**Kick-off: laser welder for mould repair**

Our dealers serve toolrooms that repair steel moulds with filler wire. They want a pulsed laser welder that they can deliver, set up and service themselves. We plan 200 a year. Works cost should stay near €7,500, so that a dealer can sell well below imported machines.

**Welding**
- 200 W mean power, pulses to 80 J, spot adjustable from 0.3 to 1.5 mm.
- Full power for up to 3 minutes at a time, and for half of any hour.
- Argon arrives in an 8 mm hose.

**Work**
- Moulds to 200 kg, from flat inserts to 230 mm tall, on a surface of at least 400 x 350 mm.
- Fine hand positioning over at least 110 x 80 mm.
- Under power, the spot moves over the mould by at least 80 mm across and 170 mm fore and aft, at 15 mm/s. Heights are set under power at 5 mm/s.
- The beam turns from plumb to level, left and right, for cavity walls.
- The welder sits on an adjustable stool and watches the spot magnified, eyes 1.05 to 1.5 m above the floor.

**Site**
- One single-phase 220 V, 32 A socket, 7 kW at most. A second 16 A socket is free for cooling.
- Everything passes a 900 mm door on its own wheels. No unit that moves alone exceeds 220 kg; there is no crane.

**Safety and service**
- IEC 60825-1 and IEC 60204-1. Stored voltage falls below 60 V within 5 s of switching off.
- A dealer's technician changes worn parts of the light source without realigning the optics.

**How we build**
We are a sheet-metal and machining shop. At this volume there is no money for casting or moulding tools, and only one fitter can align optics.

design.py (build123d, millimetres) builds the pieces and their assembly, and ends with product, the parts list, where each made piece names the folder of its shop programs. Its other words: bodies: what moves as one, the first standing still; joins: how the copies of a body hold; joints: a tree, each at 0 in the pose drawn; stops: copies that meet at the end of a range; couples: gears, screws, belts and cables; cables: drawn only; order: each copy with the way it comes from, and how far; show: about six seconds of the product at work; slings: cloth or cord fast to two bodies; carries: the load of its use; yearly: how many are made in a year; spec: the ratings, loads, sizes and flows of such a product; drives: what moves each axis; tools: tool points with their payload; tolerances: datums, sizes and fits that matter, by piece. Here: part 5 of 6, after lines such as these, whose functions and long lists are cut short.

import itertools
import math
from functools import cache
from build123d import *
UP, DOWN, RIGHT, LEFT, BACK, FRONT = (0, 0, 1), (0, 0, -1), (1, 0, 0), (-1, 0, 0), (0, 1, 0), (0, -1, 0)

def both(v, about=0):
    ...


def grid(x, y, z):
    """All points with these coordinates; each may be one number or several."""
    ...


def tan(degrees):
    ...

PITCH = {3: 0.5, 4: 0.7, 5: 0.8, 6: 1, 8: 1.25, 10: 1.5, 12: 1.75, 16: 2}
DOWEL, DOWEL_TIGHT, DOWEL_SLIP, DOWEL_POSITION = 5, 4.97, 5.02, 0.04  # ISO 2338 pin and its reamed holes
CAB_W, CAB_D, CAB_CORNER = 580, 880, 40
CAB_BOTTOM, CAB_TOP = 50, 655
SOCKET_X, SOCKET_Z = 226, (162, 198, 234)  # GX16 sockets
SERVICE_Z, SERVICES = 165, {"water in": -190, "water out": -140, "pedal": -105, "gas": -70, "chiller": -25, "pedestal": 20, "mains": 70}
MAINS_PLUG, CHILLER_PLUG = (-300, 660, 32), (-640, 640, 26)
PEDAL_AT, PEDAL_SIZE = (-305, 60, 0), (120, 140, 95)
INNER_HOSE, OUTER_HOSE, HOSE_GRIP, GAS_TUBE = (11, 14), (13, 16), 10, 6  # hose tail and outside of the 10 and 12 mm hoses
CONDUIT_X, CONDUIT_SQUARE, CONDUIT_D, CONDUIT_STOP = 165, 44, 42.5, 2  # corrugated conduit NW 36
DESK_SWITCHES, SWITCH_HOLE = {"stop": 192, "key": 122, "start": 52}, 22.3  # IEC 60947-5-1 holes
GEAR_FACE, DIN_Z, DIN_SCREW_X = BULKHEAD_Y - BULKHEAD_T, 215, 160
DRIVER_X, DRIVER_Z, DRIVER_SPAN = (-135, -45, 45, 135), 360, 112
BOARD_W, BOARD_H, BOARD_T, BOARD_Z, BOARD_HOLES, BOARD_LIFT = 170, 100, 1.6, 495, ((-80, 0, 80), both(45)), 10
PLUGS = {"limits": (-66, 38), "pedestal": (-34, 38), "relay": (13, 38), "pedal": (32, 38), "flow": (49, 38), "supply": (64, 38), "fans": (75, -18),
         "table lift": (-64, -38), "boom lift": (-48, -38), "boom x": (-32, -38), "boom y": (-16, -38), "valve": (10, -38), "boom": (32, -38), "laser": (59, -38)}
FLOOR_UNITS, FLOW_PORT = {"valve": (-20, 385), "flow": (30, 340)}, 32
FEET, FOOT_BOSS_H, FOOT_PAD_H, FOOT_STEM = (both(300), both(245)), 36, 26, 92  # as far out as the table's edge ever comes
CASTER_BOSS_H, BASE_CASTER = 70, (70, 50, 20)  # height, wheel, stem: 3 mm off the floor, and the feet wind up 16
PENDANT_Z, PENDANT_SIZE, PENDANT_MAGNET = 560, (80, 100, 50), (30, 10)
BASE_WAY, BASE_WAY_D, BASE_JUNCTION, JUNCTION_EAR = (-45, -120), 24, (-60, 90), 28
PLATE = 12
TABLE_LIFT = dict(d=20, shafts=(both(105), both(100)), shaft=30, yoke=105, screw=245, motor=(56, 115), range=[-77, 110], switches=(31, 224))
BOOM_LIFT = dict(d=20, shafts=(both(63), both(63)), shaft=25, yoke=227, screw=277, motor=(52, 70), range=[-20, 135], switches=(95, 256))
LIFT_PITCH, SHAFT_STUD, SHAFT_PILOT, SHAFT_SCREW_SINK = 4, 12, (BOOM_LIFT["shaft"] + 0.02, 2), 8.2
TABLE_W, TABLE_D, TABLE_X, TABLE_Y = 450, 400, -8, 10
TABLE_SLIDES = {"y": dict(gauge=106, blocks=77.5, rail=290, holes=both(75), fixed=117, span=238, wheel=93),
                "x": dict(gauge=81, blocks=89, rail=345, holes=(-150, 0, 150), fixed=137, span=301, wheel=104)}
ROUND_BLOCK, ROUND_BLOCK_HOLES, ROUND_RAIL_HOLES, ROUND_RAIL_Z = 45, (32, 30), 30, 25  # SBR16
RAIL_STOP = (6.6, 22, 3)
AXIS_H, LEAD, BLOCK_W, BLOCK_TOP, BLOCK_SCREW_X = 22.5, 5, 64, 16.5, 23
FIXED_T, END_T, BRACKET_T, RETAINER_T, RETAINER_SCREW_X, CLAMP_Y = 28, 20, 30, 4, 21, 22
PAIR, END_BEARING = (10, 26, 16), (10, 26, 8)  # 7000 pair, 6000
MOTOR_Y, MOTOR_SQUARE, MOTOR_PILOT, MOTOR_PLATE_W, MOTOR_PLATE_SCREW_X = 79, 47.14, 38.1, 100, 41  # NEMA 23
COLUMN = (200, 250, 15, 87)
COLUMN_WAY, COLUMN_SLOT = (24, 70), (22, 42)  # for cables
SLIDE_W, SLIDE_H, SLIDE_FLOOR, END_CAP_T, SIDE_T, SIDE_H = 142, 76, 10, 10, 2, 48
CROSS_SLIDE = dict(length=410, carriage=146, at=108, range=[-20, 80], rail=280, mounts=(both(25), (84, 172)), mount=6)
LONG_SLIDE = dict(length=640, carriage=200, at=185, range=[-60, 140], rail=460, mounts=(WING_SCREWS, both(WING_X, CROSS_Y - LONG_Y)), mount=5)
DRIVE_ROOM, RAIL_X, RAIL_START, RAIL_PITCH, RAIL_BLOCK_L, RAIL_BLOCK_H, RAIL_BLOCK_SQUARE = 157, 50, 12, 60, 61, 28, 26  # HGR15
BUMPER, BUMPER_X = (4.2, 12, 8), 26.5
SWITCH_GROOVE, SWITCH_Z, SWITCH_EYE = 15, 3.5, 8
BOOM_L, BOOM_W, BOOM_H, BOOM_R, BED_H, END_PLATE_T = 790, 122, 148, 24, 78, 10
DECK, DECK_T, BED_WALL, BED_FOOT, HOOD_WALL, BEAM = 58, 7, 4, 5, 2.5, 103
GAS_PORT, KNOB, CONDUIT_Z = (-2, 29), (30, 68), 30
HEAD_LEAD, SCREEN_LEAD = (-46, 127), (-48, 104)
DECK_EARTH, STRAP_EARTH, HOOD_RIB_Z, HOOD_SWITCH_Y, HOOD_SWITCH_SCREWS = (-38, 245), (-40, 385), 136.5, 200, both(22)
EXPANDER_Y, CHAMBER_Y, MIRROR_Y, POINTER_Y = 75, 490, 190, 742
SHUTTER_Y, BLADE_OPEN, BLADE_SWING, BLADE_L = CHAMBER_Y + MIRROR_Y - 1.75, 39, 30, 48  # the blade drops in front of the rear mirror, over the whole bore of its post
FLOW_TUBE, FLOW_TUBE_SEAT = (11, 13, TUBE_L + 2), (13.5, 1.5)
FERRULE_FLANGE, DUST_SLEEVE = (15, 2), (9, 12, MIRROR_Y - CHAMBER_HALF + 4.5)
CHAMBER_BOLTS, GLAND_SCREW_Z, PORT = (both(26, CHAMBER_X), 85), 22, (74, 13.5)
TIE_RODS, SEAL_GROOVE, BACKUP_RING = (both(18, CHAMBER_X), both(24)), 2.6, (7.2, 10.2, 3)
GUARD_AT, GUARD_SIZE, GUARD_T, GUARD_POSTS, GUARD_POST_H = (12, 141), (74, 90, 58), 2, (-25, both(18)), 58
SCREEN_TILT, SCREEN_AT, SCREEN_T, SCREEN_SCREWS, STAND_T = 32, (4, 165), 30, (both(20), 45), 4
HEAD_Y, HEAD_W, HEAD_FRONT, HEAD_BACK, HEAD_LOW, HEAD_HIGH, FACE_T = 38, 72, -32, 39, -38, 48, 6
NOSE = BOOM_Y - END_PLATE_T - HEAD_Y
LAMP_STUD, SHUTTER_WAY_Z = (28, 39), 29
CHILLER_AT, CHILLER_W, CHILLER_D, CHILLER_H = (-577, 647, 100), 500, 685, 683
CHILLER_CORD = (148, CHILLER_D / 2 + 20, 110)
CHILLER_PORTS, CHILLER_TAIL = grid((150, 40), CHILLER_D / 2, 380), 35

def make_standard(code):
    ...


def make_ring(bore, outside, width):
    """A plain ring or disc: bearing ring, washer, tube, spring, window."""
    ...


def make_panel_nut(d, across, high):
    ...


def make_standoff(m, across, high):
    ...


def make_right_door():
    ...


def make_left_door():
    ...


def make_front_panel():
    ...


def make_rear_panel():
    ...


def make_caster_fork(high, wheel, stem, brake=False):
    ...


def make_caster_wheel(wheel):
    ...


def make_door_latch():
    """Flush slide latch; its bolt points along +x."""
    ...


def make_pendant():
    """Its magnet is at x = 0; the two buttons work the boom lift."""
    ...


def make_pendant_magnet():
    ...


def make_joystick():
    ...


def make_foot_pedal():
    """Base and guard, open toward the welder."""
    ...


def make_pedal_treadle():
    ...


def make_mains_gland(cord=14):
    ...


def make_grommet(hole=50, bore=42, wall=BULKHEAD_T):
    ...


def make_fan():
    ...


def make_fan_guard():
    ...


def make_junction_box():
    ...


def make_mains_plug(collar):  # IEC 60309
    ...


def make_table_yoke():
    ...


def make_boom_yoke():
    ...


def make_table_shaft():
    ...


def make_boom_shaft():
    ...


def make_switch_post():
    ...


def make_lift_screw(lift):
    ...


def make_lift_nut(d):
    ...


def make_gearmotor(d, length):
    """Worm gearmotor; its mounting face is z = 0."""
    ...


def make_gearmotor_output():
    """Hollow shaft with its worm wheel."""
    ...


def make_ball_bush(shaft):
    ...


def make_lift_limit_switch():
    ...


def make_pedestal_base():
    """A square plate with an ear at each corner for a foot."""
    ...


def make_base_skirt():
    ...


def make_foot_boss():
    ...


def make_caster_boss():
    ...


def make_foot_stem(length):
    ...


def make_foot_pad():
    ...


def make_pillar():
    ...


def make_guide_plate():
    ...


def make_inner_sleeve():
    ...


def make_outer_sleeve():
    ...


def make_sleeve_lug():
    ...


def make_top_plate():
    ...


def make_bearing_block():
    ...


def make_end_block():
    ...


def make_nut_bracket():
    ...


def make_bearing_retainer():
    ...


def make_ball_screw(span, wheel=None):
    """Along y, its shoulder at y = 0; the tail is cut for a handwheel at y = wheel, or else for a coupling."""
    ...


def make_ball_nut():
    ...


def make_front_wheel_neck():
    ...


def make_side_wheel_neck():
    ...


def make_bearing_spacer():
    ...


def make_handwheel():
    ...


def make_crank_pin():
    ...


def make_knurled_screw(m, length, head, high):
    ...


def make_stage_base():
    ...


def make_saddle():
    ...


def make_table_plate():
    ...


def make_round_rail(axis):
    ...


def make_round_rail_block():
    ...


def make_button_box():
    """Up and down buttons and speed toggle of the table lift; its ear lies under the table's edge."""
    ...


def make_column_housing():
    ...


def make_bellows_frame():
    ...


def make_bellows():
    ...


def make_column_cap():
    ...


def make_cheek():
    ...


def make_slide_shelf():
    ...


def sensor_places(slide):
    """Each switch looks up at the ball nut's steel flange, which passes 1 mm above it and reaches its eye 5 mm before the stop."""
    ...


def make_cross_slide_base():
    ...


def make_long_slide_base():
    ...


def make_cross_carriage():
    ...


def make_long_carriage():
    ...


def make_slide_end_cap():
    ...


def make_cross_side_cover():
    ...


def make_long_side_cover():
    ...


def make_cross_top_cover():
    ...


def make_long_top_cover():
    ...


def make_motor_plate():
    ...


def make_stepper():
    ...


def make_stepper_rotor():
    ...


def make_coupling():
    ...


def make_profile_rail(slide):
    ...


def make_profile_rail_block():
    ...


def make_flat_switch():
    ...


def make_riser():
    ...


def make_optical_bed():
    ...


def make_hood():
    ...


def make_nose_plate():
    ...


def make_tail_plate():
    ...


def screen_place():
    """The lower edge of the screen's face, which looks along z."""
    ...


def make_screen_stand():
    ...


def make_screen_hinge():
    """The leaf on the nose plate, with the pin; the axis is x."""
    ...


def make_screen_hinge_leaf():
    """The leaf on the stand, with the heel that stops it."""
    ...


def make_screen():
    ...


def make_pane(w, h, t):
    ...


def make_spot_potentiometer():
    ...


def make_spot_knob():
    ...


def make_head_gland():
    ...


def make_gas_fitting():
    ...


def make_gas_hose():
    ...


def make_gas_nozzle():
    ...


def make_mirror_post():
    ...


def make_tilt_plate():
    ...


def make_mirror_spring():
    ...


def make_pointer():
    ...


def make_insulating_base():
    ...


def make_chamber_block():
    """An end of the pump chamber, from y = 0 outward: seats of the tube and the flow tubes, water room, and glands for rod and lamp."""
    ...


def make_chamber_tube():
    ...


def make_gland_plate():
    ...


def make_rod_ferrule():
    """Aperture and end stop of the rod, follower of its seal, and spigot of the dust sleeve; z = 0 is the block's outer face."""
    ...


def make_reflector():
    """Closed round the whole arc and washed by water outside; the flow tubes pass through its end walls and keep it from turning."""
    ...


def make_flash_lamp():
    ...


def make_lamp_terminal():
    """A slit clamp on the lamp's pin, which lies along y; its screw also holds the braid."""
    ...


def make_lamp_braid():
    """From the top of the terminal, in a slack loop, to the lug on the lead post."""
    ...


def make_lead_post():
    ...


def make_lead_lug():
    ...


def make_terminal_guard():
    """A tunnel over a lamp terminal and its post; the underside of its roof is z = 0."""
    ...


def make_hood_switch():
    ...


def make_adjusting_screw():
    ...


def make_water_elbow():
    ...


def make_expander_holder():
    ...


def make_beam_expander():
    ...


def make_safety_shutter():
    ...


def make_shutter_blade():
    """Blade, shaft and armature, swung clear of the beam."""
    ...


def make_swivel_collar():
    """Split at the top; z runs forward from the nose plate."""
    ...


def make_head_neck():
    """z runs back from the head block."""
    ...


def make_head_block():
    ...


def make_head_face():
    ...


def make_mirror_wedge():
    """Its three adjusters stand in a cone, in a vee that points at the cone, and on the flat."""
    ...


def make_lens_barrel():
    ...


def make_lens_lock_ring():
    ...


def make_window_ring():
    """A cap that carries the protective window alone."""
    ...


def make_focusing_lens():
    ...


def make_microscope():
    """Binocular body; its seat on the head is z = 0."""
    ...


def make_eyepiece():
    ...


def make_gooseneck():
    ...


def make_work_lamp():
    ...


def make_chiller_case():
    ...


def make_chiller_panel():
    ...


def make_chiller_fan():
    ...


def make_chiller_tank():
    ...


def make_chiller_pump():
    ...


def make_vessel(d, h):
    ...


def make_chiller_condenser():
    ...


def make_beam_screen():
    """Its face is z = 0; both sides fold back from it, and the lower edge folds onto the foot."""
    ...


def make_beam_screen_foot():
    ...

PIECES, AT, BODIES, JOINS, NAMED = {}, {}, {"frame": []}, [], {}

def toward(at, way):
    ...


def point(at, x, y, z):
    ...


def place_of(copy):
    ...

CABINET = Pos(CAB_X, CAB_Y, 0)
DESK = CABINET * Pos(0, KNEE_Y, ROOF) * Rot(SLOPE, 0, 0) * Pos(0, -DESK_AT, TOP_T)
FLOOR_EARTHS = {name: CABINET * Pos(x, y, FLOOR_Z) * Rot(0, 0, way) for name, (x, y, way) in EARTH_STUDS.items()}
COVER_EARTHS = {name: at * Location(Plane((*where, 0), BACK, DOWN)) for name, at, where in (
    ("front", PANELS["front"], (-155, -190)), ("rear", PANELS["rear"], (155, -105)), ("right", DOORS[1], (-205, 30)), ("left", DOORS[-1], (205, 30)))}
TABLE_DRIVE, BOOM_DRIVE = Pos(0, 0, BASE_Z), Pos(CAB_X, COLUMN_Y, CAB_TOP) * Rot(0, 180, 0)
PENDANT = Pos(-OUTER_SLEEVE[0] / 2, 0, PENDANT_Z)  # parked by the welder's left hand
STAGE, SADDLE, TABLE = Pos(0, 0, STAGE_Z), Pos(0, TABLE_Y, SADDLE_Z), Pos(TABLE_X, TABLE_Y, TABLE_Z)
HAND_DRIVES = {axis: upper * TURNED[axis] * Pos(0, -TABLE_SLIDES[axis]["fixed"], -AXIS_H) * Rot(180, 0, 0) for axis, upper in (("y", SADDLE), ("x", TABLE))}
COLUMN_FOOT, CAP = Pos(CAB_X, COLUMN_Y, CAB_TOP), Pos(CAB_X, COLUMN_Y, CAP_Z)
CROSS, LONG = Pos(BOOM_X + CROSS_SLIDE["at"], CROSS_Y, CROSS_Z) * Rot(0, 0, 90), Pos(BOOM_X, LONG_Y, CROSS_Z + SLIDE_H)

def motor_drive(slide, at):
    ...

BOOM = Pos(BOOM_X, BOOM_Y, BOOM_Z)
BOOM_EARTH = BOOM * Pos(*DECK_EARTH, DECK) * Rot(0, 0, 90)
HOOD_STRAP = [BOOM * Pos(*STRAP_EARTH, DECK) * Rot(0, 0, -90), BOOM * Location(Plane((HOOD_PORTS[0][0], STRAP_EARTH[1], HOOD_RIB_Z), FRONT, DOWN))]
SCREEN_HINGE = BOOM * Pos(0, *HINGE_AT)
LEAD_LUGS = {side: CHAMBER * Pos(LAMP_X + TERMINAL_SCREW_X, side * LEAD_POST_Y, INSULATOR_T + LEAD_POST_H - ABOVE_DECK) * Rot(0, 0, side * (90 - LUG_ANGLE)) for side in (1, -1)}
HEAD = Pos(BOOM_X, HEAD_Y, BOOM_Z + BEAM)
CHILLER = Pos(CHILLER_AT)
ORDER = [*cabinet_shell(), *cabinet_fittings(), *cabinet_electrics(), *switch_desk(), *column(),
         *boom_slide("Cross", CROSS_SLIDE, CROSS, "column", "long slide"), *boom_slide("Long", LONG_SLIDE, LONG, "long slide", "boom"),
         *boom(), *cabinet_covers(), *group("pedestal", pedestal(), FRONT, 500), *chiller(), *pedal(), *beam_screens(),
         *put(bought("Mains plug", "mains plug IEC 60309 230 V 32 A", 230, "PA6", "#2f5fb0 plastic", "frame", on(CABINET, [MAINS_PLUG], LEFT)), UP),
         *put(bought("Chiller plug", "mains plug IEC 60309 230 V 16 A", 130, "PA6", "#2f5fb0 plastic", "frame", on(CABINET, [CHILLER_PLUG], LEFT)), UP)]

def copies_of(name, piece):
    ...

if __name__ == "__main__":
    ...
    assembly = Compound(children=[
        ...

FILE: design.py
        AT["Boom gearmotor output"][0] * make_gearmotor_output(),  # Boom gearmotor output-1
        *copies_of("Gearmotor screw, thread lock", make_standard("ISO4762 M5x12")),  # Gearmotor screw, thread lock
        *copies_of("Switch post", make_switch_post()),  # Switch post
        *copies_of("Lift limit switch", make_lift_limit_switch()),  # Lift limit switch
        *copies_of("Limit switch nut", make_standard("ISO4035 M8x1")),  # Limit switch nut
        *copies_of("Switch post screw", make_standard("ISO4762 M8x25")),  # Switch post screw
        AT["Boom yoke"][0] * make_boom_yoke(),  # Boom yoke-1
        *copies_of("Lift nut screw, thread lock", make_standard("ISO4762 M6x20")),  # Lift nut screw, thread lock
        *copies_of("Column bolt", make_standard("ISO4762 M8x25")),  # Column bolt
        *copies_of("Column standoff", make_standoff(4, 7, COLUMN[3] - PLATE)),  # Column standoff
        AT["Column housing"][0] * make_column_housing(),  # Column housing-1
        AT["Bellows frame"][0] * make_bellows_frame(),  # Bellows frame-1
        *copies_of("Bellows frame screw", make_standard("ISO4762 M4x12")),  # Bellows frame screw
        AT["Bellows"][0] * make_bellows(),  # Bellows-1
        AT["Column cap"][0] * make_column_cap(),  # Column cap-1
        *copies_of("Boom shaft", make_boom_shaft()),  # Boom shaft
        AT["Upper bellows frame"][0] * make_bellows_frame(),  # Upper bellows frame-1
        *copies_of("Yoke screw, thread lock", make_standard("ISO4762 M8x25")),  # Yoke screw, thread lock
        *copies_of("Cheek", make_cheek()),  # Cheek
        *copies_of("Cheek dowel", make_standard("ISO2338 5x16")),  # Cheek dowel
        *copies_of("Cheek screw, thread lock", make_standard("ISO4762 M8x20")),  # Cheek screw, thread lock
        AT["Slide shelf"][0] * make_slide_shelf(),  # Slide shelf-1
        AT["Cross ball screw"][0] * make_ball_screw(CROSS_SLIDE["length"] - DRIVE_ROOM - RAIL_START - END_T),  # Cross ball screw-1
        AT["Cross ball nut"][0] * make_ball_nut(),  # Cross ball nut-1
        *copies_of("Fixed bearing inner ring", make_ring(PAIR[0], 15.1, PAIR[2])),  # Fixed bearing inner ring
        *copies_of("Fixed bearing outer ring", make_ring(15.14, *PAIR[1:])),  # Fixed bearing outer ring
        *copies_of("Bearing block", make_bearing_block()),  # Bearing block
        *copies_of("Bearing retainer", make_bearing_retainer()),  # Bearing retainer
        *copies_of("Retainer screw, thread lock", make_standard("ISO4762 M4x12")),  # Retainer screw, thread lock
        *copies_of("Nut bracket", make_nut_bracket()),  # Nut bracket
        *copies_of("Ball nut screw, thread lock", make_standard("ISO4762 M5x20")),  # Ball nut screw, thread lock
        *copies_of("End bearing inner ring", make_ring(END_BEARING[0], 15.1, END_BEARING[2])),  # End bearing inner ring
        *copies_of("End bearing outer ring", make_ring(15.14, *END_BEARING[1:])),  # End bearing outer ring
        *copies_of("End block", make_end_block()),  # End block
        *copies_of("Bearing spacer", make_bearing_spacer()),  # Bearing spacer
        *copies_of("Spindle lock nut, thread lock", make_standard("ISO4035 M10x1")),  # Spindle lock nut, thread lock
        *copies_of("Coupling", make_coupling()),  # Coupling
        *copies_of("Motor plate", make_motor_plate()),  # Motor plate
        *copies_of("Stepper", make_stepper()),  # Stepper
        *copies_of("Stepper rotor", make_stepper_rotor()),  # Stepper rotor
        *copies_of("Stepper screw, thread lock", make_standard("ISO4762 M4x12")),  # Stepper screw, thread lock
        *copies_of("Coupling set screw, thread lock", make_standard("ISO4026 M4x8")),  # Coupling set screw, thread lock
        AT["Cross slide base"][0] * make_cross_slide_base(),  # Cross slide base-1
        *copies_of("Datum pin", make_standard("ISO2338 5x12")),  # Datum pin
        *copies_of("Slide limit switch", make_flat_switch()),  # Slide limit switch
        *copies_of("Limit switch screw", make_standard("ISO7380 M3x8")),  # Limit switch screw
        *copies_of("Stop ring", make_ring(*BUMPER)),  # Stop ring
        *copies_of("Stop ring screw", make_standard("ISO4762 M4x16")),  # Stop ring screw
        *copies_of("Block screw", make_standard("ISO4762 M6x16")),  # Block screw
        *copies_of("Cross slide screw", make_standard("ISO4762 M6x16")),  # Cross slide screw
        *copies_of("Cross rail", make_profile_rail(CROSS_SLIDE)),  # Cross rail
        *copies_of("Profile rail screw", make_standard("ISO4762 M4x16")),  # Profile rail screw
        *copies_of("Profile rail block", make_profile_rail_block()),  # Profile rail block
        AT["Cross carriage"][0] * make_cross_carriage(),  # Cross carriage-1
        *copies_of("Carriage screw", make_standard("ISO4762 M4x25")),  # Carriage screw
        *copies_of("Slide end cap", make_slide_end_cap()),  # Slide end cap
        *copies_of("End cap screw", make_standard("ISO7380 M4x16")),  # End cap screw
        *copies_of("Cross side cover", make_cross_side_cover()),  # Cross side cover
        AT["Cross top cover"][0] * make_cross_top_cover(),  # Cross top cover-1
        *copies_of("Cover screw", make_standard("ISO7380 M3x8")),  # Cover screw
        AT["Long ball screw"][0] * make_ball_screw(LONG_SLIDE["length"] - DRIVE_ROOM - RAIL_START - END_T),  # Long ball screw-1
        AT["Long ball nut"][0] * make_ball_nut(),  # Long ball nut-1
        AT["Long slide base"][0] * make_long_slide_base(),  # Long slide base-1
        *copies_of("Long slide screw", make_standard("ISO4762 M5x12")),  # Long slide screw
        *copies_of("Long rail", make_profile_rail(LONG_SLIDE)),  # Long rail
        AT["Long carriage"][0] * make_long_carriage(),  # Long carriage-1
        *copies_of("Long side cover", make_long_side_cover()),  # Long side cover
        AT["Long top cover"][0] * make_long_top_cover(),  # Long top cover-1
        AT["Riser"][0] * make_riser(),  # Riser-1
        *copies_of("Riser screw", make_standard("ISO4762 M5x16")),  # Riser screw
        AT["Optical bed"][0] * make_optical_bed(),  # Optical bed-1
        *copies_of("Bed screw", make_standard("ISO4762 M5x16")),  # Bed screw
        AT["Chamber tube"][0] * make_chamber_tube(),  # Chamber tube-1
        AT["Reflector"][0] * make_reflector(),  # Reflector-1
        *copies_of("Flow tube", make_ring(*FLOW_TUBE)),  # Flow tube
        *copies_of("Tube O-ring", make_standard("ORING 47.5x1.5")),  # Tube O-ring
        *copies_of("Chamber block", make_chamber_block()),  # Chamber block
        *copies_of("Water elbow", make_water_elbow()),  # Water elbow
        *copies_of("Tie rod", make_standard("ROD M4x196")),  # Tie rod
        *copies_of("Tie rod washer", make_ring(4.3, 9, 0.8)),  # Tie rod washer
        *copies_of("Tie rod nut", make_standard("ISO10511 M4")),  # Tie rod nut
        AT["Laser rod"][0] * make_ring(0, 7, 145),  # Laser rod-1
        AT["Flash lamp"][0] * make_flash_lamp(),  # Flash lamp-1
        *copies_of("Rod O-ring", make_standard("ORING 6.7x2")),  # Rod O-ring
        *copies_of("Lamp O-ring", make_standard("ORING 7.7x2")),  # Lamp O-ring
        *copies_of("Back-up ring", make_ring(*BACKUP_RING)),  # Back-up ring
        *copies_of("Rod ferrule", make_rod_ferrule()),  # Rod ferrule
        *copies_of("Gland plate", make_gland_plate()),  # Gland plate
        *copies_of("Gland screw", make_standard("ISO4762 M4x10")),  # Gland screw
        *copies_of("Lamp terminal", make_lamp_terminal()),  # Lamp terminal
        *copies_of("Lead post", make_lead_post()),  # Lead post
        *copies_of("Lead lug", make_lead_lug()),  # Lead lug
        *copies_of("Lamp braid", make_lamp_braid()),  # Lamp braid
        *copies_of("Lead post screw", make_standard("ISO4762 M5x10")),  # Lead post screw
        *copies_of("Terminal screw", make_standard("ISO4762 M4x16")),  # Terminal screw
        *copies_of("Guard standoff", make_standoff(4, 7, GUARD_POST_H)),  # Guard standoff
        *copies_of("Terminal guard", make_terminal_guard()),  # Terminal guard
        *copies_of("Guard screw", make_standard("ISO7380 M4x10")),  # Guard screw
        AT["Insulating base"][0] * make_insulating_base(),  # Insulating base-1
        *copies_of("Deck screw", make_standard("ISO4762 M5x16")),  # Deck screw
        *copies_of("Chamber screw", make_standard("ISO4762 M4x60")),  # Chamber screw
        *copies_of("Junction box", make_junction_box()),  # Junction box
        *copies_of("Junction screw", make_standard("ISO4762 M4x10")),  # Junction screw
        *copies_of("Earth screw", make_standard("ISO4762 M5x8")),  # Earth screw
        AT["Hood switch"][0] * make_hood_switch(),  # Hood switch-1
        *copies_of("Hood switch screw", make_standard("ISO4762 M5x10")),  # Hood switch screw
        *copies_of("Mirror post", make_mirror_post()),  # Mirror post
        *copies_of("Tilt plate", make_tilt_plate()),  # Tilt plate
        AT["Output mirror"][0] * make_ring(0, 20, 5),  # Output mirror-1
        *copies_of("Adjusting screw", make_adjusting_screw()),  # Adjusting screw
        *copies_of("Adjuster lock nut", make_standard("ISO4035 M4x0.5")),  # Adjuster lock nut
        *copies_of("Mirror spring", make_mirror_spring()),  # Mirror spring
        *copies_of("Spring screw, thread lock", make_standard("ISO4762 M4x30")),  # Spring screw, thread lock
        *copies_of("Dust sleeve", make_ring(*DUST_SLEEVE)),  # Dust sleeve
        AT["Rear mirror"][0] * make_ring(0, 20, 5),  # Rear mirror-1
        AT["Pointer"][0] * make_pointer(),  # Pointer-1
        AT["Safety shutter"][0] * make_safety_shutter(),  # Safety shutter-1
        AT["Shutter blade"][0] * make_shutter_blade(),  # Shutter blade-1
        *copies_of("Shutter screw, thread lock", make_standard("ISO4762 M5x10")),  # Shutter screw, thread lock
        AT["Expander holder"][0] * make_expander_holder(),  # Expander holder-1
        AT["Beam expander"][0] * make_beam_expander(),  # Beam expander-1
        AT["Expander set screw"][0] * make_standard("ISO4026 M5x8"),  # Expander set screw-1
        AT["Nose plate"][0] * make_nose_plate(),  # Nose plate-1
        AT["Head neck"][0] * make_head_neck(),  # Head neck-1
        *copies_of("Stop pin", make_standard("ISO2338 6x16")),  # Stop pin
        AT["Swivel collar"][0] * make_swivel_collar(),  # Swivel collar-1
        *copies_of("Collar screw", make_standard("ISO4762 M5x25")),  # Collar screw
        AT["Spot potentiometer"][0] * make_spot_potentiometer(),  # Spot potentiometer-1
        AT["Potentiometer nut"][0] * make_panel_nut(7, 11, 2.5),  # Potentiometer nut-1
        AT["Spot knob"][0] * make_spot_knob(),  # Spot knob-1
        AT["Head block"][0] * make_head_block(),  # Head block-1
        *copies_of("Neck screw", make_standard("ISO4762 M4x12")),  # Neck screw
        AT["Collar clamp screw"][0] * make_standard("ISO4762 M5x25"),  # Collar clamp screw-1
        AT["Tail plate"][0] * make_tail_plate(),  # Tail plate-1
        *copies_of("End plate screw", make_standard("ISO4762 M4x16")),  # End plate screw
        AT["Hood"][0] * make_hood(),  # Hood-1
        AT["Gas fitting"][0] * make_gas_fitting(),  # Gas fitting-1
        AT["Gas hose"][0] * make_gas_hose(),  # Gas hose-1
        AT["Gas nozzle"][0] * make_gas_nozzle(),  # Gas nozzle-1
        AT["Screen"][0] * make_screen(),  # Screen-1
        AT["Screen glass"][0] * make_pane(117, 87, 1.5),  # Screen glass-1
        AT["Screen stand"][0] * make_screen_stand(),  # Screen stand-1
        *copies_of("Screen screw", make_standard("ISO7380 M4x12")),  # Screen screw
        *copies_of("Stand screw", make_standard("ISO7380 M4x6")),  # Stand screw
        AT["Screen hinge"][0] * make_screen_hinge(),  # Screen hinge-1
        AT["Screen hinge leaf"][0] * make_screen_hinge_leaf(),  # Screen hinge leaf-1
        *copies_of("Hinge screw", make_standard("ISO7380 M4x10")),  # Hinge screw
        AT["Mirror wedge"][0] * make_mirror_wedge(),  # Mirror wedge-1
        AT["Turning mirror"][0] * make_pane(36, 50, 3),  # Turning mirror-1
        AT["Head face"][0] * make_head_face(),  # Head face-1
        *copies_of("Head face screw", make_standard("ISO7380 M4x12")),  # Head face screw
        AT["Lens barrel"][0] * make_lens_barrel(),  # Lens barrel-1
        AT["Focusing lens"][0] * make_focusing_lens(),  # Focusing lens-1
        AT["Lens lock ring"][0] * make_lens_lock_ring(),  # Lens lock ring-1
        AT["Lens O-ring"][0] * make_standard("ORING 36x2"),  # Lens O-ring-1
        AT["Protective window"][0] * make_ring(0, 40, 2),  # Protective window-1
        AT["Window ring"][0] * make_window_ring(),  # Window ring-1
        AT["Viewing shutter"][0] * make_ring(0, 36, 5),  # Viewing shutter-1
        AT["Infrared filter"][0] * make_ring(0, 36, 2),  # Infrared filter-1
        AT["Microscope"][0] * make_microscope(),  # Microscope-1
        *copies_of("Eyepiece", make_eyepiece()),  # Eyepiece
        *copies_of("Microscope set screw", make_standard("ISO4026 M4x12")),  # Microscope set screw
        *copies_of("Head gland", make_head_gland()),  # Head gland
        AT["Gooseneck"][0] * make_gooseneck(),  # Gooseneck-1
        AT["Work lamp"][0] * make_work_lamp(),  # Work lamp-1
        AT["Front panel"][0] * make_front_panel(),  # Front panel-1
        *copies_of("Panel screw", make_standard("ISO7380 M5x8")),  # Panel screw
        AT["Rear panel"][0] * make_rear_panel(),  # Rear panel-1
        *copies_of("Fan", make_fan()),  # Fan
        *copies_of("Fan guard", make_fan_guard()),  # Fan guard
        *copies_of("Fan screw", make_standard("ISO7380 M4x16")),  # Fan screw
        AT["Right door"][0] * make_right_door(),  # Right door-1
        *copies_of("Door latch", make_door_latch()),  # Door latch
        *copies_of("Latch screw", make_standard("TAPPING 2.9x9.5")),  # Latch screw
        AT["Left door"][0] * make_left_door(),  # Left door-1
        AT["Pedestal base"][0] * make_pedestal_base(),  # Pedestal base-1
        AT["Base skirt"][0] * make_base_skirt(),  # Base skirt-1
        *copies_of("Foot boss", make_foot_boss()),  # Foot boss
        *copies_of("Caster boss", make_caster_boss()),  # Caster boss
        *copies_of("Foot stem", make_foot_stem(FOOT_STEM)),  # Foot stem
        *copies_of("Foot pad", make_foot_pad()),  # Foot pad
        *copies_of("Foot lock nut", make_standard("ISO4035 M16")),  # Foot lock nut
        AT["Base edge guard"][0] * make_grommet(BASE_WAY_D, 19, PLATE),  # Base edge guard-1
        AT["Table lift screw"][0] * make_lift_screw(TABLE_LIFT),  # Table lift screw-1
        AT["Table lift nut"][0] * make_lift_nut(TABLE_LIFT["d"]),  # Table lift nut-1
        AT["Table gearmotor"][0] * make_gearmotor(*TABLE_LIFT["motor"]),  # Table gearmotor-1
        AT["Table gearmotor output"][0] * make_gearmotor_output(),  # Table gearmotor output-1
        AT["Table yoke"][0] * make_table_yoke(),  # Table yoke-1
        *copies_of("Pillar", make_pillar()),  # Pillar
        *copies_of("Pillar screw", make_standard("ISO4762 M8x25")),  # Pillar screw
        AT["Guide plate"][0] * make_guide_plate(),  # Guide plate-1
        *copies_of("Table ball bush", make_ball_bush(TABLE_LIFT["shaft"])),  # Table ball bush
        *copies_of("Table bush screw, thread lock", make_standard("ISO4762 M6x16")),  # Table bush screw, thread lock
        AT["Inner sleeve"][0] * make_inner_sleeve(),  # Inner sleeve-1
        *copies_of("Sleeve screw", make_standard("ISO7380 M4x8")),  # Sleeve screw
        AT["Outer sleeve"][0] * make_outer_sleeve(),  # Outer sleeve-1
        *copies_of("Sleeve lug", make_sleeve_lug()),  # Sleeve lug
        AT["Top plate"][0] * make_top_plate(),  # Top plate-1
        *copies_of("Table shaft", make_table_shaft()),  # Table shaft
        *copies_of("Shaft screw, thread lock", make_standard("ISO4762 M8x16")),  # Shaft screw, thread lock
        *copies_of("Lug screw", make_standard("ISO4762 M5x12")),  # Lug screw
        *copies_of("Pedestal caster fork", make_caster_fork(*BASE_CASTER)),  # Pedestal caster fork
        *copies_of("Pedestal caster wheel", make_caster_wheel(BASE_CASTER[1])),  # Pedestal caster wheel
        AT["Stage base"][0] * make_stage_base(),  # Stage base-1
        *copies_of("Table Y rail", make_round_rail("y")),  # Table Y rail
        *copies_of("Round rail screw", make_standard("ISO4762 M5x16")),  # Round rail screw
        *copies_of("Round rail block", make_round_rail_block()),  # Round rail block
        *copies_of("Rail stop washer", make_ring(*RAIL_STOP)),  # Rail stop washer
        *copies_of("Rail stop screw", make_standard("ISO4762 M6x12")),  # Rail stop screw
        AT["Table Y ball screw"][0] * make_ball_screw(TABLE_SLIDES["y"]["span"], TABLE_SLIDES["y"]["wheel"]),  # Table Y ball screw-1
        AT["Table Y ball nut"][0] * make_ball_nut(),  # Table Y ball nut-1
        AT["Front wheel neck"][0] * make_front_wheel_neck(),  # Front wheel neck-1
        *copies_of("Handwheel", make_handwheel()),  # Handwheel
        *copies_of("Handwheel screw, thread lock", make_standard("ISO4762 M5x12")),  # Handwheel screw, thread lock
        *copies_of("Handwheel set screw, thread lock", make_standard("ISO4026 M5x16")),  # Handwheel set screw, thread lock
        *copies_of("Crank pin", make_crank_pin()),  # Crank pin
        *copies_of("Thumb screw", make_knurled_screw(5, 30, 16, 8)),  # Thumb screw
        *copies_of("Stage bracket screw", make_standard("ISO4762 M6x20")),  # Stage bracket screw
        *copies_of("Stage screw", make_standard("ISO4762 M8x25")),  # Stage screw
        AT["Saddle"][0] * make_saddle(),  # Saddle-1
        AT["Table X ball screw"][0] * make_ball_screw(TABLE_SLIDES["x"]["span"], TABLE_SLIDES["x"]["wheel"]),  # Table X ball screw-1
        AT["Table X ball nut"][0] * make_ball_nut(),  # Table X ball nut-1
        AT["Side wheel neck"][0] * make_side_wheel_neck(),  # Side wheel neck-1
        *copies_of("Table screw", make_standard("ISO4762 M5x16")),  # Table screw
        *copies_of("Table X rail", make_round_rail("x")),  # Table X rail
        AT["Table plate"][0] * make_table_plate(),  # Table plate-1
        AT["Button box"][0] * make_button_box(),  # Button box-1
        *copies_of("Button box screw", make_standard("ISO7380 M4x8")),  # Button box screw
        AT["Pendant"][0] * make_pendant(),  # Pendant-1
        AT["Pendant magnet"][0] * make_pendant_magnet(),  # Pendant magnet-1
        AT["Joystick"][0] * make_joystick(),  # Joystick-1
        AT["Chiller case"][0] * make_chiller_case(),  # Chiller case-1
        AT["Chiller panel"][0] * make_chiller_panel(),  # Chiller panel-1
        *copies_of("Chiller display", make_pane(39, 19, 2)),  # Chiller display
        AT["Chiller switch"][0] * make_pane(22, 28, 6),  # Chiller switch-1
        AT["Chiller fan"][0] * make_chiller_fan(),  # Chiller fan-1
        *copies_of("Chiller caster fork", make_caster_fork(CHILLER_AT[2], 75, 3)),  # Chiller caster fork
        *copies_of("Chiller caster wheel", make_caster_wheel(75)),  # Chiller caster wheel
        AT["Chiller tank"][0] * make_chiller_tank(),  # Chiller tank-1
        AT["Chiller pump"][0] * make_chiller_pump(),  # Chiller pump-1
        AT["Chiller compressor"][0] * make_vessel(140, 290),  # Chiller compressor-1
        AT["Chiller filter"][0] * make_vessel(90, 240),  # Chiller filter-1
        AT["Chiller condenser"][0] * make_chiller_condenser(),  # Chiller condenser-1
        AT["Chiller gland"][0] * make_mains_gland(9),  # Chiller gland-1
        AT["Foot pedal"][0] * make_foot_pedal(),  # Foot pedal-1
        AT["Pedal treadle"][0] * make_pedal_treadle(),  # Pedal treadle-1
        *copies_of("Beam screen foot", make_beam_screen_foot()),  # Beam screen foot
        *copies_of("Beam screen", make_beam_screen()),  # Beam screen
        *copies_of("Beam screen screw", make_standard("ISO4762 M6x12")),  # Beam screen screw
        AT["Mains plug"][0] * make_mains_plug(57),  # Mains plug-1
        AT["Chiller plug"][0] * make_mains_plug(44),  # Chiller plug-1
    ])


# ---------------------------------------------------------------- Axes
def travel(axis, offset):
    slide = TABLE_SLIDES[axis]
    return list(both((slide["rail"] - ROUND_BLOCK) / 2 - slide["blocks"], -offset))


def slide_joint(name, on_, moves, at, axis, span):
    return {"name": name, "type": "slide", "on": on_, "moves": moves, "at": point(at, 0, 0, 0), "axis": list(axis), "range": span}


def hinge(name, on_, moves, at, axis, **more):
    return {"name": name, "type": "hinge", "on": on_, "moves": moves, "at": point(at, 0, 0, 0), "axis": toward(at, axis), **more}


def clamp_screw(name, on_, moves, copy):
    return hinge(name, on_, moves, place_of(copy), UP, type="screw", pitch=PITCH[5], range=[0, 360])  # the turn that frees the clamp; turned further, the screw comes right out


def stops(joint, low, high):
    span = next(j["range"] for j in JOINTS if j["name"] == joint)
    return [{"joint": joint, "at": at, "between": pair} for at, pair in zip(span, (low, high))]


def screw_couple(follows, drive, ratio, follower, driver):
    return {"follows": follows, "drive": drive, "ratio": ratio, "between": [follower + "-1", driver + "-1"], "unit": True}


JOINTS = [
    slide_joint("table lift", "frame", "platform", STAGE, UP, TABLE_LIFT["range"]),
    slide_joint("table y", "platform", "saddle", SADDLE, BACK, travel("y", TABLE_Y)),
    slide_joint("table x", "saddle", "table", TABLE, RIGHT, travel("x", TABLE_X)),
    slide_joint("boom lift", "frame", "column", CAP, UP, BOOM_LIFT["range"]),
    slide_joint("boom x", "column", "long slide", CROSS * Pos(0, CROSS_SLIDE["at"], SLIDE_FLOOR), RIGHT, [-v for v in CROSS_SLIDE["range"][::-1]]),
    slide_joint("boom y", "long slide", "boom", LONG * Pos(0, LONG_SLIDE["at"], SLIDE_FLOOR), BACK, LONG_SLIDE["range"]),
    hinge("head swivel", "boom", "head", HEAD * Pos(0, NOSE, 0), BACK, range=[-90, 90], holds_by=["Swivel collar-1", "Head neck-1"], after={"swivel clamp": 180}),
    clamp_screw("swivel clamp", "boom", "collar screw", "Collar clamp screw-1"),
    # The solenoid holds the blade open, as drawn, and its own spring shuts it without power
    hinge("beam shutter", "boom", "shutter blade", place_of("Shutter blade-1"), BACK, range=[0, BLADE_SWING], holds_by=["Safety shutter-1", "Shutter blade-1"]),
    # Tipped right forward, the screen lets the hood lift off
    hinge("screen tilt", "boom", "screen", SCREEN_HINGE, RIGHT, range=[0, 90], holds_by=["Screen hinge-1", "Screen hinge leaf-1"]),
    hinge("table lift screw", "frame", "table lift spindle", TABLE_DRIVE, UP),
    hinge("boom lift screw", "frame", "boom lift spindle", BOOM_DRIVE, DOWN),
    hinge("boom x screw", "column", "cross spindle", motor_drive(CROSS_SLIDE, CROSS), FRONT),
    hinge("boom y screw", "long slide", "long spindle", motor_drive(LONG_SLIDE, LONG), BACK),
    hinge("y handwheel", "saddle", "table y spindle", HAND_DRIVES["y"], FRONT, holds_by=["Thumb screw-1", "Front wheel neck-1"], after={"y clamp": 180}),
    hinge("x handwheel", "table", "table x spindle", HAND_DRIVES["x"], BACK, holds_by=["Thumb screw-2", "Side wheel neck-1"], after={"x clamp": 180}),
    clamp_screw("y clamp", "saddle", "table y thumb screw", "Thumb screw-1"),
    clamp_screw("x clamp", "table", "table x thumb screw", "Thumb screw-2"),
]


SHEATH, SIGNAL, LIVE, NEUTRAL, EARTH, LAMP_LEAD, WATER, ARGON = "black rubber", "grey plastic", "#7a4a24 plastic", "#2f5fb0 plastic", "#9cb428 plastic", "#c0281e plastic", "#6fb0dc plastic", "#e08a1e plastic"
PAIRED = ((LAMP_LEAD, -0.75), (SHEATH, 0.75))
IN_CONDUIT = {"water in": (-8, 7.2), "water out": (-8, -7.2), "anode": (4.5, -12), "cathode": (12.5, -6), "signal": (4, 13.5), "interlock": (11.5, 8), "gas": (5, -1), "earth": (13, 1)}


def cable(d, finish, *legs):
    """Each leg is a body, a place and corners. Within a body the corners are rounded; from body to body the cable hangs free."""
    through = []
    for body, same in itertools.groupby(legs, lambda leg: leg[0]):
        corners = [(at * Pos(p)).position for _, at, *points in same for p in points]
        runs = [b - a for a, b in zip(corners, corners[1:])]
        need = [0, *(tan(a.get_angle(b) / 2) + 1e-6 for a, b in zip(runs, runs[1:])), 0]
        room = [0.98 * run.length / (a + b + 1e-6) for run, a, b in zip(runs, need, need[1:])]
        setbacks = [0, *(n * min(6 * d, a, b) for n, a, b in zip(need[1:], room, room[1:])), 0]
        for k, run in enumerate(runs):
            way = run.normalized()
            through += [[body, [round(v, 2) for v in p], [round(v, 4) for v in way]] for p in (corners[k] + way * setbacks[k], corners[k + 1] - way * setbacks[k + 1])]
    return {"d": d, "finish": finish, "through": through}


def wire(d, finish, *corners):
    return cable(d, finish, ("frame", CABINET, *corners))


def boom_wire(d, finish, *corners):
    return cable(d, finish, ("boom", BOOM, *corners))


def board_plug(name, out=45):
    x, z = PLUGS[name]
    return [(x, GEAR_FACE - BOARD_LIFT - BOARD_T - v, BOARD_Z + z) for v in (0, out)]


def driver_plug(k, z):
    return [(DRIVER_X[k] + 4, GEAR_FACE - v, DRIVER_Z + z) for v in (76 if k < 2 else 86, 125)]


def desk_switch(name):
    return ("frame", DESK, *grid(DESK_SWITCHES[name], 0, (-41, -70)))

def service(name, *y):
    return grid(SERVICES[name], y, SERVICE_Z)


def conduit_mouth(name, start=385):
    x, z = IN_CONDUIT[name]
    return grid(CONDUIT_X + x, (start, CAB_D / 2 + CONDUIT_STOP), SERVICE_Z + z)


def boom_mouth(name, start=755):
    x, z = IN_CONDUIT[name]
    return grid(x, (start, BOOM_L + END_PLATE_T + CONDUIT_STOP), CONDUIT_Z + z)


def up_the_column(k, side):
    """From a stepper driver, through a hanging loop and the bellows, to the room under the slide shelf."""
    x = COLUMN_WAY[0] + 4 * side
    return (("frame", CABINET, *driver_plug(k, 0), (196 + 5 * side, -370, 430), (196 + 5 * side, -190, 430), (196 + 5 * side, -190, 340)),
            ("column", CAP, (x, 64, -420), (x, 64, 6), (x, 157, 6), (x, 157, -93), (x, 230, -93)))


def lug_end(stud, out=50):
    return ("frame", stud, *grid((19, out), 0, 4.2))


def earth_strap(name, *between):
    """From a stud on the floor to the stud on a door or panel, long enough to set that aside."""
    body, at, *points = lug_end(COVER_EARTHS[name])
    return cable(4, EARTH, lug_end(FLOOR_EARTHS[name]), ("frame", CABINET, *between), (body, at, *points[::-1]))


def slide_switch_leads(slide, at, body):
    drive, z = slide["length"] - DRIVE_ROOM, SWITCH_Z + 2.5
    return [cable(2.5, SHEATH, (body, at, (0, y + 12.5, z), (0, y + 18, z), (x, y + 32, z), (x, drive + 44, z), (x, drive + 62, -2), (x, drive + MOTOR_Y + 38, -2)))
            for y, x in zip(sensor_places(slide), both(5.7))]


CONDUIT = cable(CONDUIT_D, SHEATH, ("boom", BOOM, (0, BOOM_L + END_PLATE_T + CONDUIT_STOP, CONDUIT_Z), (0, 880, CONDUIT_Z), (62, 984, 12), (125, 1064, -46)),
                ("frame", CABINET, (311, 645, 623), (445, 675, 370), (385, 620, 225), (CONDUIT_X, 570, SERVICE_Z), (CONDUIT_X, CAB_D / 2 + CONDUIT_STOP, SERVICE_Z)))


def conduit_line(name, in_boom, in_cabinet):
    """One lead or hose, from its run in the boom through the conduit to its run in the cabinet."""
    dx, dz = IN_CONDUIT[name]
    between = [[body, [round(x + dx, 2), y, round(z + dz, 2)], way] for body, (x, y, z), way in CONDUIT["through"][1:-1]]
    onward = [[body, p, [-v for v in way]] for body, p, way in in_cabinet["through"][::-1]]
    return {**in_boom, "through": in_boom["through"] + between + onward}


# 220 V, 32 A: plug, terminals, main switch and breaker in the rear wall, contactor, pulse supply (6 kW, 27 A); the control supply is fed behind the main switch through a 6 A breaker. The chiller has a 16 A cord of its own.
# Earth: from the terminals to a stud on the floor; from a stud each to both doors, both panels and, through the conduit, the optical bed; from the bed to the hood.
# 500 V, 300 A pulses: pulse supply and capacitor bank, trigger transformer, two lamp leads of 16 mm2 (66 A rms) to the lead posts, braids to the lamp; the simmer unit holds 0.5 A between pulses.
# The anode lead is 20 kV silicone cable; the signal cable is screened, earthed in the cabinet, and lies across the conduit from it.
# Dump: the relay is held open through the contactor's auxiliary contact. Without power it shuts, and 33 ohm take the bank from 500 to 60 V in 2.9 s.
# 24 V, 20 A: control supply. Through a fuse and a pole of the drive contactor each to the lift drivers (7 A, 3.5 A) and the stepper drivers (2.8 A each); through 2 A fuses to the safety relay and the board.
# 0 V: a black lead from the control supply to each driver and to the safety relay; the board's is in its supply cable.
# 5 V, 0.5 A: converter on the board, for the controller, the drivers' inputs and the pointer.
# Table gearmotor and encoder: lift driver 1, by the pedestal cable, which also brings its limit switches, the button box and the pendant to the board's pedestal plug. The speed toggle picks the lift drivers' slow speed.
# Boom gearmotor and encoder: lift driver 2. Cross and long stepper: stepper drivers 1 and 2, each by one cable up the column, which also carries that slide's limit switches.
# Stop button, key switch, both door switches and the hood switch: inputs of the safety relay; the start button resets it through the contactors' mirror contacts.
# Two of its contacts in series feed the coils of both contactors and the dump relay (0.8 A); the third feeds the shutter's coil and the firing line, past the controller.
# Pedal, front sockets (second trigger, rocker pedals of both lifts), flow switch, chiller alarm and the shutter's position switch: opto inputs of the board. Gas valve, fans and firing line: its outputs.
# Screen, both shutters, expander, potentiometer, pointer and work lamp: the board's boom plug, by the conduit and the junction box on the deck; the head's cable passes the swivel outside, clear of the beam.
# Water, 17 L/min at 2 bar, takes 6 kW away at a rise of 5 K: chiller, union, hose of 10 mm bore, pump chamber, hose, flow switch, union, chiller. The chiller holds 3.6 kW for good, and its tank the bursts.
CABLES = [
    # The conduit, and what runs through it
    CONDUIT,
    conduit_line("anode", cable(10, LAMP_LEAD, ("boom", LEAD_LUGS[1], *grid((25, 41), 0, 4.5)), ("boom", BOOM, (32, 730, 36), *boom_mouth("anode", 770))),
                 wire(10, LAMP_LEAD, (185, 267, 395), (220, 267, 395), (220, 350, 380), *conduit_mouth("anode", 350))),
    conduit_line("cathode", cable(8, SHEATH, ("boom", LEAD_LUGS[-1], *grid((25, 51), 0, 4.5)), ("boom", BOOM, (30, 288, 20), (30, 680, 20), *boom_mouth("cathode"))),
                 wire(8, SHEATH, (221, 202, 220), (255, 202, 220), (225, 320, 195), *conduit_mouth("cathode"))),
    conduit_line("earth", cable(4, EARTH, ("boom", BOOM_EARTH, *grid((19, 44), 0, 3.2)), ("boom", BOOM, (-38, 295, 38), (13, 400, 31), *boom_mouth("earth"))),
                 cable(4, EARTH, lug_end(FLOOR_EARTHS["boom"], 80), ("frame", CABINET, (200, 415, 150), *conduit_mouth("earth", 415)))),
    conduit_line("signal", boom_wire(7, SIGNAL, (36, 232, 76), (36, 258, 76), (33, 268, 38), (4, 330, 43), *boom_mouth("signal")),
                 wire(7, SIGNAL, *board_plug("boom", 55), (189, -310, 444), (189, -200, 444), (215, -60, 180), (215, 320, 180), *conduit_mouth("signal"))),
    conduit_line("interlock", boom_wire(4, SIGNAL, (-32, HOOD_SWITCH_Y + 15, 76), (-32, 306, 76), (-32, 310, 42), (11, 420, 38), *boom_mouth("interlock")),
                 wire(4, SIGNAL, (9, -345, 173), (9, -406, 173), (202, -406, 458), (202, -200, 458), (226, -60, 172), (226, 320, 172), *conduit_mouth("interlock"))),
    conduit_line("water in", boom_wire(14, WATER, *grid(-34, CHAMBER_Y + PORT[0], (BEAM + PORT[1] - 24, 37)), (-34, 690, 37), *boom_mouth("water in")),
                 wire(14, WATER, *service("water in", 416, 365), (-110, 365, 185), (100, 350, 190), *conduit_mouth("water in"))),
    conduit_line("water out", boom_wire(14, WATER, *grid(-34, CHAMBER_Y - PORT[0], (BEAM - PORT[1] - 24, 21)), (-34, 690, 21), *boom_mouth("water out")),
                 wire(14, WATER, (62, 340, 107), (100, 340, 107), *conduit_mouth("water out", 345))),
    conduit_line("gas", boom_wire(GAS_TUBE, ARGON, *grid(GAS_PORT[0], (1, 100), GAS_PORT[1]), *boom_mouth("gas", 300)),
                 wire(GAS_TUBE, ARGON, (-8, 385, 107), (110, 385, 107), *conduit_mouth("gas"))),
    # Mains
    wire(14, SHEATH, MAINS_PLUG, (70, MAINS_PLUG[1], 32), *service("mains", 540, 428, 384), (70, 384, 232)),
    cable(4, EARTH, lug_end(FLOOR_EARTHS["mains"], 43), ("frame", CABINET, (88, 405, 232))),
    earth_strap("front", (-175, -400, 300), (-155, -425, 330)), earth_strap("rear", (-175, 390, 400), (-165, 405, 440)),
    *[earth_strap(name, (s * 262, -95, 270), (s * 280, -182, 270)) for name, s in (("right", 1), ("left", -1))],
    cable(4, EARTH, ("boom", HOOD_STRAP[0], *grid((19, 45), 0, 3.2)), ("boom", BOOM, (-46, 240, 90), (-42, 240, 125)), ("boom", HOOD_STRAP[1], *grid((45, 19), 0, 3.2))),
    *[wire(4, colour, (x, 390, 292), (x, 390, 318), (x + 30, 355, 318), (x + 40, 355, 200), (x + 40, 400, 200), (x + 40, 400, 221)) for colour, x in ((LIVE, 82), (NEUTRAL, 64))],
    wire(4, SHEATH, (113, 415, 303), (113, 415, 325), (141, 415, 325), (141, 415, 303)),
    wire(10, SHEATH, (113, 395, 303), (113, 395, 345), (-60, 340, 345), (-150, 340, 235), (-226, 340, 235), (-226, 235, 235), (-226, 130, 112), (-222, -100, 112), (-34, -190, 112), (-34, -305, 112), (-34, -305, 173)),
    wire(6, SHEATH, (141, 390, 221), (141, 390, 198), (141, 335, 198), (208, 335, 270), (208, -200, 278), (208, -268, 280), (150, -268, 303), (75, -268, 303), (75, -268, 277.5)),
    cable(9, SHEATH, ("frame", CHILLER * Pos(CHILLER_CORD), *grid(0, (-12, 120), 0)), ("frame", CABINET, (-430, *CHILLER_PLUG[1:]), CHILLER_PLUG)),
    wire(10, SHEATH, (-34, -295, 257), (-34, -295, 298), (195, -295, 298), (195, -200, 298), (210, -60, 220), (210, 30, 220)),
    # Lamp circuit and dump
    wire(8, LAMP_LEAD, (221, 150, 220), (272, 150, 220), (272, 150, 530), (-49, 150, 530), (-49, 150, 457)),
    wire(8, SHEATH, (221, 166, 220), (272, 166, 220), (272, 166, 542), (-81, 150, 542), (-81, 150, 457)),
    wire(8, LAMP_LEAD, (221, 184, 220), (272, 184, 220), (272, 215, 395), (185, 215, 395)),
    wire(5, SHEATH, (224, 136, 145), (275, 136, 145), (275, 120, 312), (220, 120, 312)),
    wire(4, LAMP_LEAD, (115, 100, 375), (115, 100, 445), (150, 241, 445), (150, 241, 418)),
    wire(5, LAMP_LEAD, (-49, 225, 457), (-49, 225, 512), (38, 251, 512), (38, 251, 360)),
    wire(5, LAMP_LEAD, (38, 231, 360), (38, 231, 392), (38, 178, 392), (38, 178, 335), (92, 178, 335)),
    wire(5, SHEATH, (-81, 225, 457), (-81, 225, 520), (52, 166, 520), (52, 166, 335), (92, 166, 335)),
    # 24 V and the stop circuit
    wire(5, LAMP_LEAD, (65, -325, 277.5), (65, -325, 297), (36, -275, 288), (36, -275, 245)),
    wire(8, LAMP_LEAD, (33, -275, 185), (33, -275, 140), (-86, -275, 140), (-86, -275, 181)),
    *[wire(5, LAMP_LEAD, (x, -295, 249), (x, -295, 285), (x, -375, 285), *driver_plug(k, -30)[::-1]) for k, x in enumerate((-101, -91, -81, -71))],
    *[wire(4, SHEATH, (x, -352, 277.5), (x, -352, 294 + 6 * k), (x, -383, 294 + 6 * k), (DRIVER_X[k] + 4, -383, DRIVER_Z - 18), driver_plug(k, -18)[0]) for k, x in enumerate((107, 114, 121, 128))],
    wire(3, LAMP_LEAD, (25, -280, 245), (25, -280, 284), (9, -318, 284), (9, -318, 265)),
    wire(3, SHEATH, (52, -338, 277.5), (52, -338, 294), (16, -338, 294), (16, -338, 265)),
    wire(5, LAMP_LEAD, *board_plug("supply", 60), (100, -345, 450), (100, -345, 277.5)),
    wire(3, SIGNAL, (9, -325, 165), (9, -325, 145), (-13, -305, 145), (-13, -305, 173)),
    wire(3, SIGNAL, (-55, -312, 173), (-55, -312, 152), (-70, -295, 152), (-70, -295, 181)),
    wire(4, SIGNAL, (-13, -282, 257), (-13, -282, 284), (190, -282, 284), (190, -60, 284), (190, -8, 400), (22, -8, 400), (14, 200, 330), (26, 225, 330)),
    wire(4, SIGNAL, *board_plug("relay", 25), (9, -275, 330), (9, -275, 265)),
    *[cable(4, SIGNAL, desk_switch(name), ("frame", CABINET, (x + 160, -392, 480), (x + 160, -392, 320), (x, -392, 257), (x, -345, 257))) for name, x in (("stop", 16), ("key", 9), ("start", 2))],
    *[wire(4, SIGNAL, (s * 254, 318, 542), (s * 254, 318, 515), (s * 226, 280, 515), (s * 226, 40, 515), (s * 208, -200, 450), (s * 208, -400, 450), (9 + 6 * s, -400, 173), (9 + 6 * s, -345, 173)) for s in (-1, 1)],
    # Control
    *[wire(4, SIGNAL, *board_plug(name, 113), *driver_plug(k, 30)[::-1]) for k, name in enumerate(("table lift", "boom lift", "boom x", "boom y"))],
    *[wire(3, SIGNAL, *board_plug("limits", 113), *driver_plug(k, 15)[::-1]) for k in (2, 3)],
    *[wire(4, SIGNAL, (SOCKET_X, -428, z), (SOCKET_X, -375 - 6 * k, z), (SOCKET_X, -375 - 6 * k, 533), *board_plug("pedal")[::-1]) for k, z in enumerate(SOCKET_Z)],
    wire(4, SIGNAL, *board_plug("pedal", 40), (-188, -296, 442), (-188, -200, 442), (-207, -60, 195), (-207, 400, 195), (-105, 400, 195), *service("pedal", 400, 428)),
    cable(6, SHEATH, ("frame", Pos(PEDAL_AT), (0, PEDAL_SIZE[1] / 2, 15), (0, 110, 15), (85, 140, 3)), ("frame", CABINET, (-105, -440, 3), (-105, 490, 3), *service("pedal", 490, 449))),
    *[wire(3, SHEATH, *grid(0, (-207.5, -228), CAB_TOP - down), (x, -228, 585), (x, -290, 585), *board_plug("limits")[::-1]) for x, down in zip((-24, -10), BOOM_LIFT["switches"])],
    wire(4, SIGNAL, *board_plug("valve"), (-194, -300, 450), (-194, -200, 450), (-207, -60, 215), (-207, 385, 215), *grid(*FLOOR_UNITS["valve"], (190, 150))),
    wire(4, SIGNAL, *board_plug("flow", 35), (-200, -292, 455), (-200, -200, 455), (-207, -60, 205), (-207, 352, 205), *grid(*FLOOR_UNITS["flow"], (165, 136))),
    wire(3, SIGNAL, *service("chiller", 428, 405), (30, 385, 150), (30, 372, 128), (30, 352, 128)),
    wire(5, SIGNAL, *board_plug("laser"), (208, -300, 400), (208, -300, 284), (208, -200, 284), (222, -60, 145), (222, 30, 145), (262, 55, 145), (262, 101, 145), (224, 101, 145)),
    wire(4, SIGNAL, *board_plug("fans"), (198, -300, 453), (198, -200, 453), (210, 0, 525), (210, 420, 525), (145, 420, 525)),
    wire(4, SIGNAL, (25, 420, 525), (-25, 420, 525)),
    # Motors
    wire(7, SHEATH, *driver_plug(0, 0), (-200, -370, 290), (-200, -200, 290), (-212, -60, 258), (-212, 375, 258), (20, 375, 258), *service("pedestal", 375, 428)),
    wire(6, SIGNAL, *board_plug("pedestal", 55), (-208, -310, 434), (-208, -200, 434), (-222, -60, 266), (-222, 385, 266), (20, 385, 266), *service("pedestal", 385, 428)),
    wire(6, SHEATH, *driver_plug(1, 0), (-192, -370, 430), (-192, -200, 430), (-120, -32, 360), (26, -32, 360), (26, -35, 696), (4, -35, 696)),
    cable(7, SHEATH, *up_the_column(2, -1), ("column", CROSS, (0, 108, -39), (0, 378, -39), (0, 378, -9.5))),
    cable(7, SHEATH, *up_the_column(3, 1), ("column", CAP, (28, 400, -93)), ("long slide", LONG, (0, 560, -5.5), (0, 600, -5.5))),
    *slide_switch_leads(CROSS_SLIDE, CROSS, "column"), *slide_switch_leads(LONG_SLIDE, LONG, "long slide"),
    # Pedestal
    cable(10, SHEATH, ("frame", CABINET, *service("pedestal", 449, 505), (20, 505, 5)), ("frame", Pos(), (-85, 270, 5), (-75, 200, 100), (-60, 165, 127), (-60, 112, 127))),
    cable(6, SHEATH, ("frame", Pos(), (-45, 100, 127), (-22, 100, 127), (-22, 178, 114), (22, 178, 114), (22, 151, 114))),
    *[cable(3, SHEATH, ("frame", TABLE_DRIVE, (x - 15, 68, -28), (x, BASE_WAY[1], -28), (x, BASE_WAY[1], z), (0, BASE_WAY[1], z), (0, -89.5, z))) for x, z in zip((-42, -48), TABLE_LIFT["switches"])],
    cable(5, SHEATH, ("frame", Pos(), (-75, 90, 127), (-90, 90, 127), (-90, 205, 110), (-200, 205, 92), (-275, 165, 92), (-275, 165, 160)), ("table", TABLE, (-275, 175, -20), (-275, 132, -20))),
    cable(5, SHEATH, ("frame", Pos(), (-75, 80, 127), (-98, 80, 127), (-98, 190, 110), (-200, 190, 92), (-262, 150, 92), (-262, 150, 160)), ("platform", PENDANT, *grid(-60, (100, PENDANT_SIZE[1] / 2), -30))),
    # Boom
    *[boom_wire(d, colour, (21, 222, z), (-10, 222, z), (-53, 250, z), (-53, 620, z), (-46, 645, z), (-46, SHUTTER_Y - 14, z)) for d, colour, z in ((1.5, LAMP_LEAD, 68), (1.5, SHEATH, 69.5), (2.5, SIGNAL, 72))],
    *[boom_wire(1.5, colour, (40 + v, 188, 78), (40 + v, 160, 78), (36 + v, 135, BEAM), (36 + v, 115, BEAM)) for colour, v in PAIRED],
    boom_wire(3, SIGNAL, (33, 188, 78), (33, 160, 78), (30, 135, BEAM), (30, 115, BEAM)),
    boom_wire(3, SIGNAL, (47, 188, 68), (47, 50, 68), (30, 28, 68), (30, 10, 68)),
    boom_wire(2.5, SIGNAL, (48, 232, 66), (51, 260, 62), (51, 740, 62), (35, 781, 85), (5, 781, BEAM - 3)),
    cable(4, SHEATH, ("boom", BOOM, (36, 200, 84), (36, 200, 128), (-40, 140, 128), *grid(SCREEN_LEAD[0], (100, -45), SCREEN_LEAD[1]), (-85, -48, 112)),
          ("screen", BOOM * screen_place(), *grid((-105, -83), 25, -SCREEN_T / 2))),
    cable(4, SHEATH, ("boom", BOOM, (26, 188, 66), (26, 160, 66), (-44, 140, 66), *grid(HEAD_LEAD[0], (45, -45), HEAD_LEAD[1]), (-54, -62, 92)),
          ("head", HEAD, (-76, 40, 5), *grid((-74, -14), *LAMP_STUD))),
    *[cable(1.2, colour, ("head", HEAD, *grid((-14, v), LAMP_STUD[0] + v, LAMP_STUD[1] - 1), *grid(v, (LAMP_STUD[0] + v, 17), SHUTTER_WAY_Z), (v, 11, HEAD_HIGH - 15))) for colour, v in PAIRED],
    *[cable(1.2, colour, ("head", HEAD, *grid((-14, 28), LAMP_STUD[0] + v, LAMP_STUD[1] + 1))) for colour, v in PAIRED],
    # Water and argon
    *[cable(OUTER_HOSE[1], WATER, ("frame", CHILLER, *grid(x, (wall + CHILLER_TAIL, y), z)), ("frame", CABINET, (SERVICES[name] - 130, y - 20, 200), *service(name, y - 20, 468)))
      for name, (x, wall, z), y in zip(("water in", "water out"), CHILLER_PORTS, (570, 600))],
    cable(5, SHEATH, ("frame", CHILLER, *grid(170, (CHILLER_D / 2 + 20, 550), 120)), ("frame", CABINET, (-250, 500, 110), (-90, 500, 110), *service("chiller", 500, 449))),
    wire(14, WATER, *service("water out", 416, 340), (-50, 340, 107), (-2, 340, 107)),
    wire(GAS_TUBE, ARGON, *service("gas", 425, 414, 385), (-70, 385, 107), (-44, 385, 107), (-32, 385, 107)),
]


def dowel_holes(d, points):
    """Blind holes that can't be reamed together: each pair is reamed in one set-up on the mill."""
    return {"features": [{"at": list(p), "d": d, "position": DOWEL_POSITION} for p in points]}


product = {
    "name": "Mould repair laser welding machine",
    "yearly": 200,
    "pieces": PIECES,
    "bodies": BODIES,
    "joins": JOINS,
    "joints": JOINTS,
    "stops": [*stops("table lift", ["Table lift nut-1", "Thrust housing-2"], ["Table lift nut-1", "Lift stop washer-2"]),
              *stops("table y", NAMED["y", -1], NAMED["y", 1]),
              *stops("table x", NAMED["x", 1], NAMED["x", -1]),
              *stops("boom lift", ["Boom lift nut-1", "Lift stop washer-1"], ["Boom yoke-1", "Ball bush-1"]),
              *stops("boom x", ["Nut bracket-1", "Stop ring-2"], ["Nut bracket-1", "Stop ring-1"]),
              *stops("boom y", ["Nut bracket-2", "Stop ring-5"], ["Nut bracket-2", "Stop ring-6"]),
              *stops("screen tilt", ["Screen stand-1", "Nose plate-1"], ["Screen hinge leaf-1", "Screen hinge-1"]),
              *stops("head swivel", ["Stop pin-3", "Stop pin-2"], ["Stop pin-3", "Stop pin-1"])],
    "couples": [screw_couple("table lift screw", "table lift", -360 / LIFT_PITCH, "Table lift screw", "Table lift nut"),
                screw_couple("boom lift screw", "boom lift", -360 / LIFT_PITCH, "Boom lift screw", "Boom lift nut"),
                screw_couple("boom x screw", "boom x", -360 / LEAD, "Cross ball screw", "Cross ball nut"),
                screw_couple("boom y screw", "boom y", -360 / LEAD, "Long ball screw", "Long ball nut"),
                screw_couple("table y", "y handwheel", LEAD / 360, "Table Y ball nut", "Table Y ball screw"),
                screw_couple("table x", "x handwheel", LEAD / 360, "Table X ball nut", "Table X ball screw")],
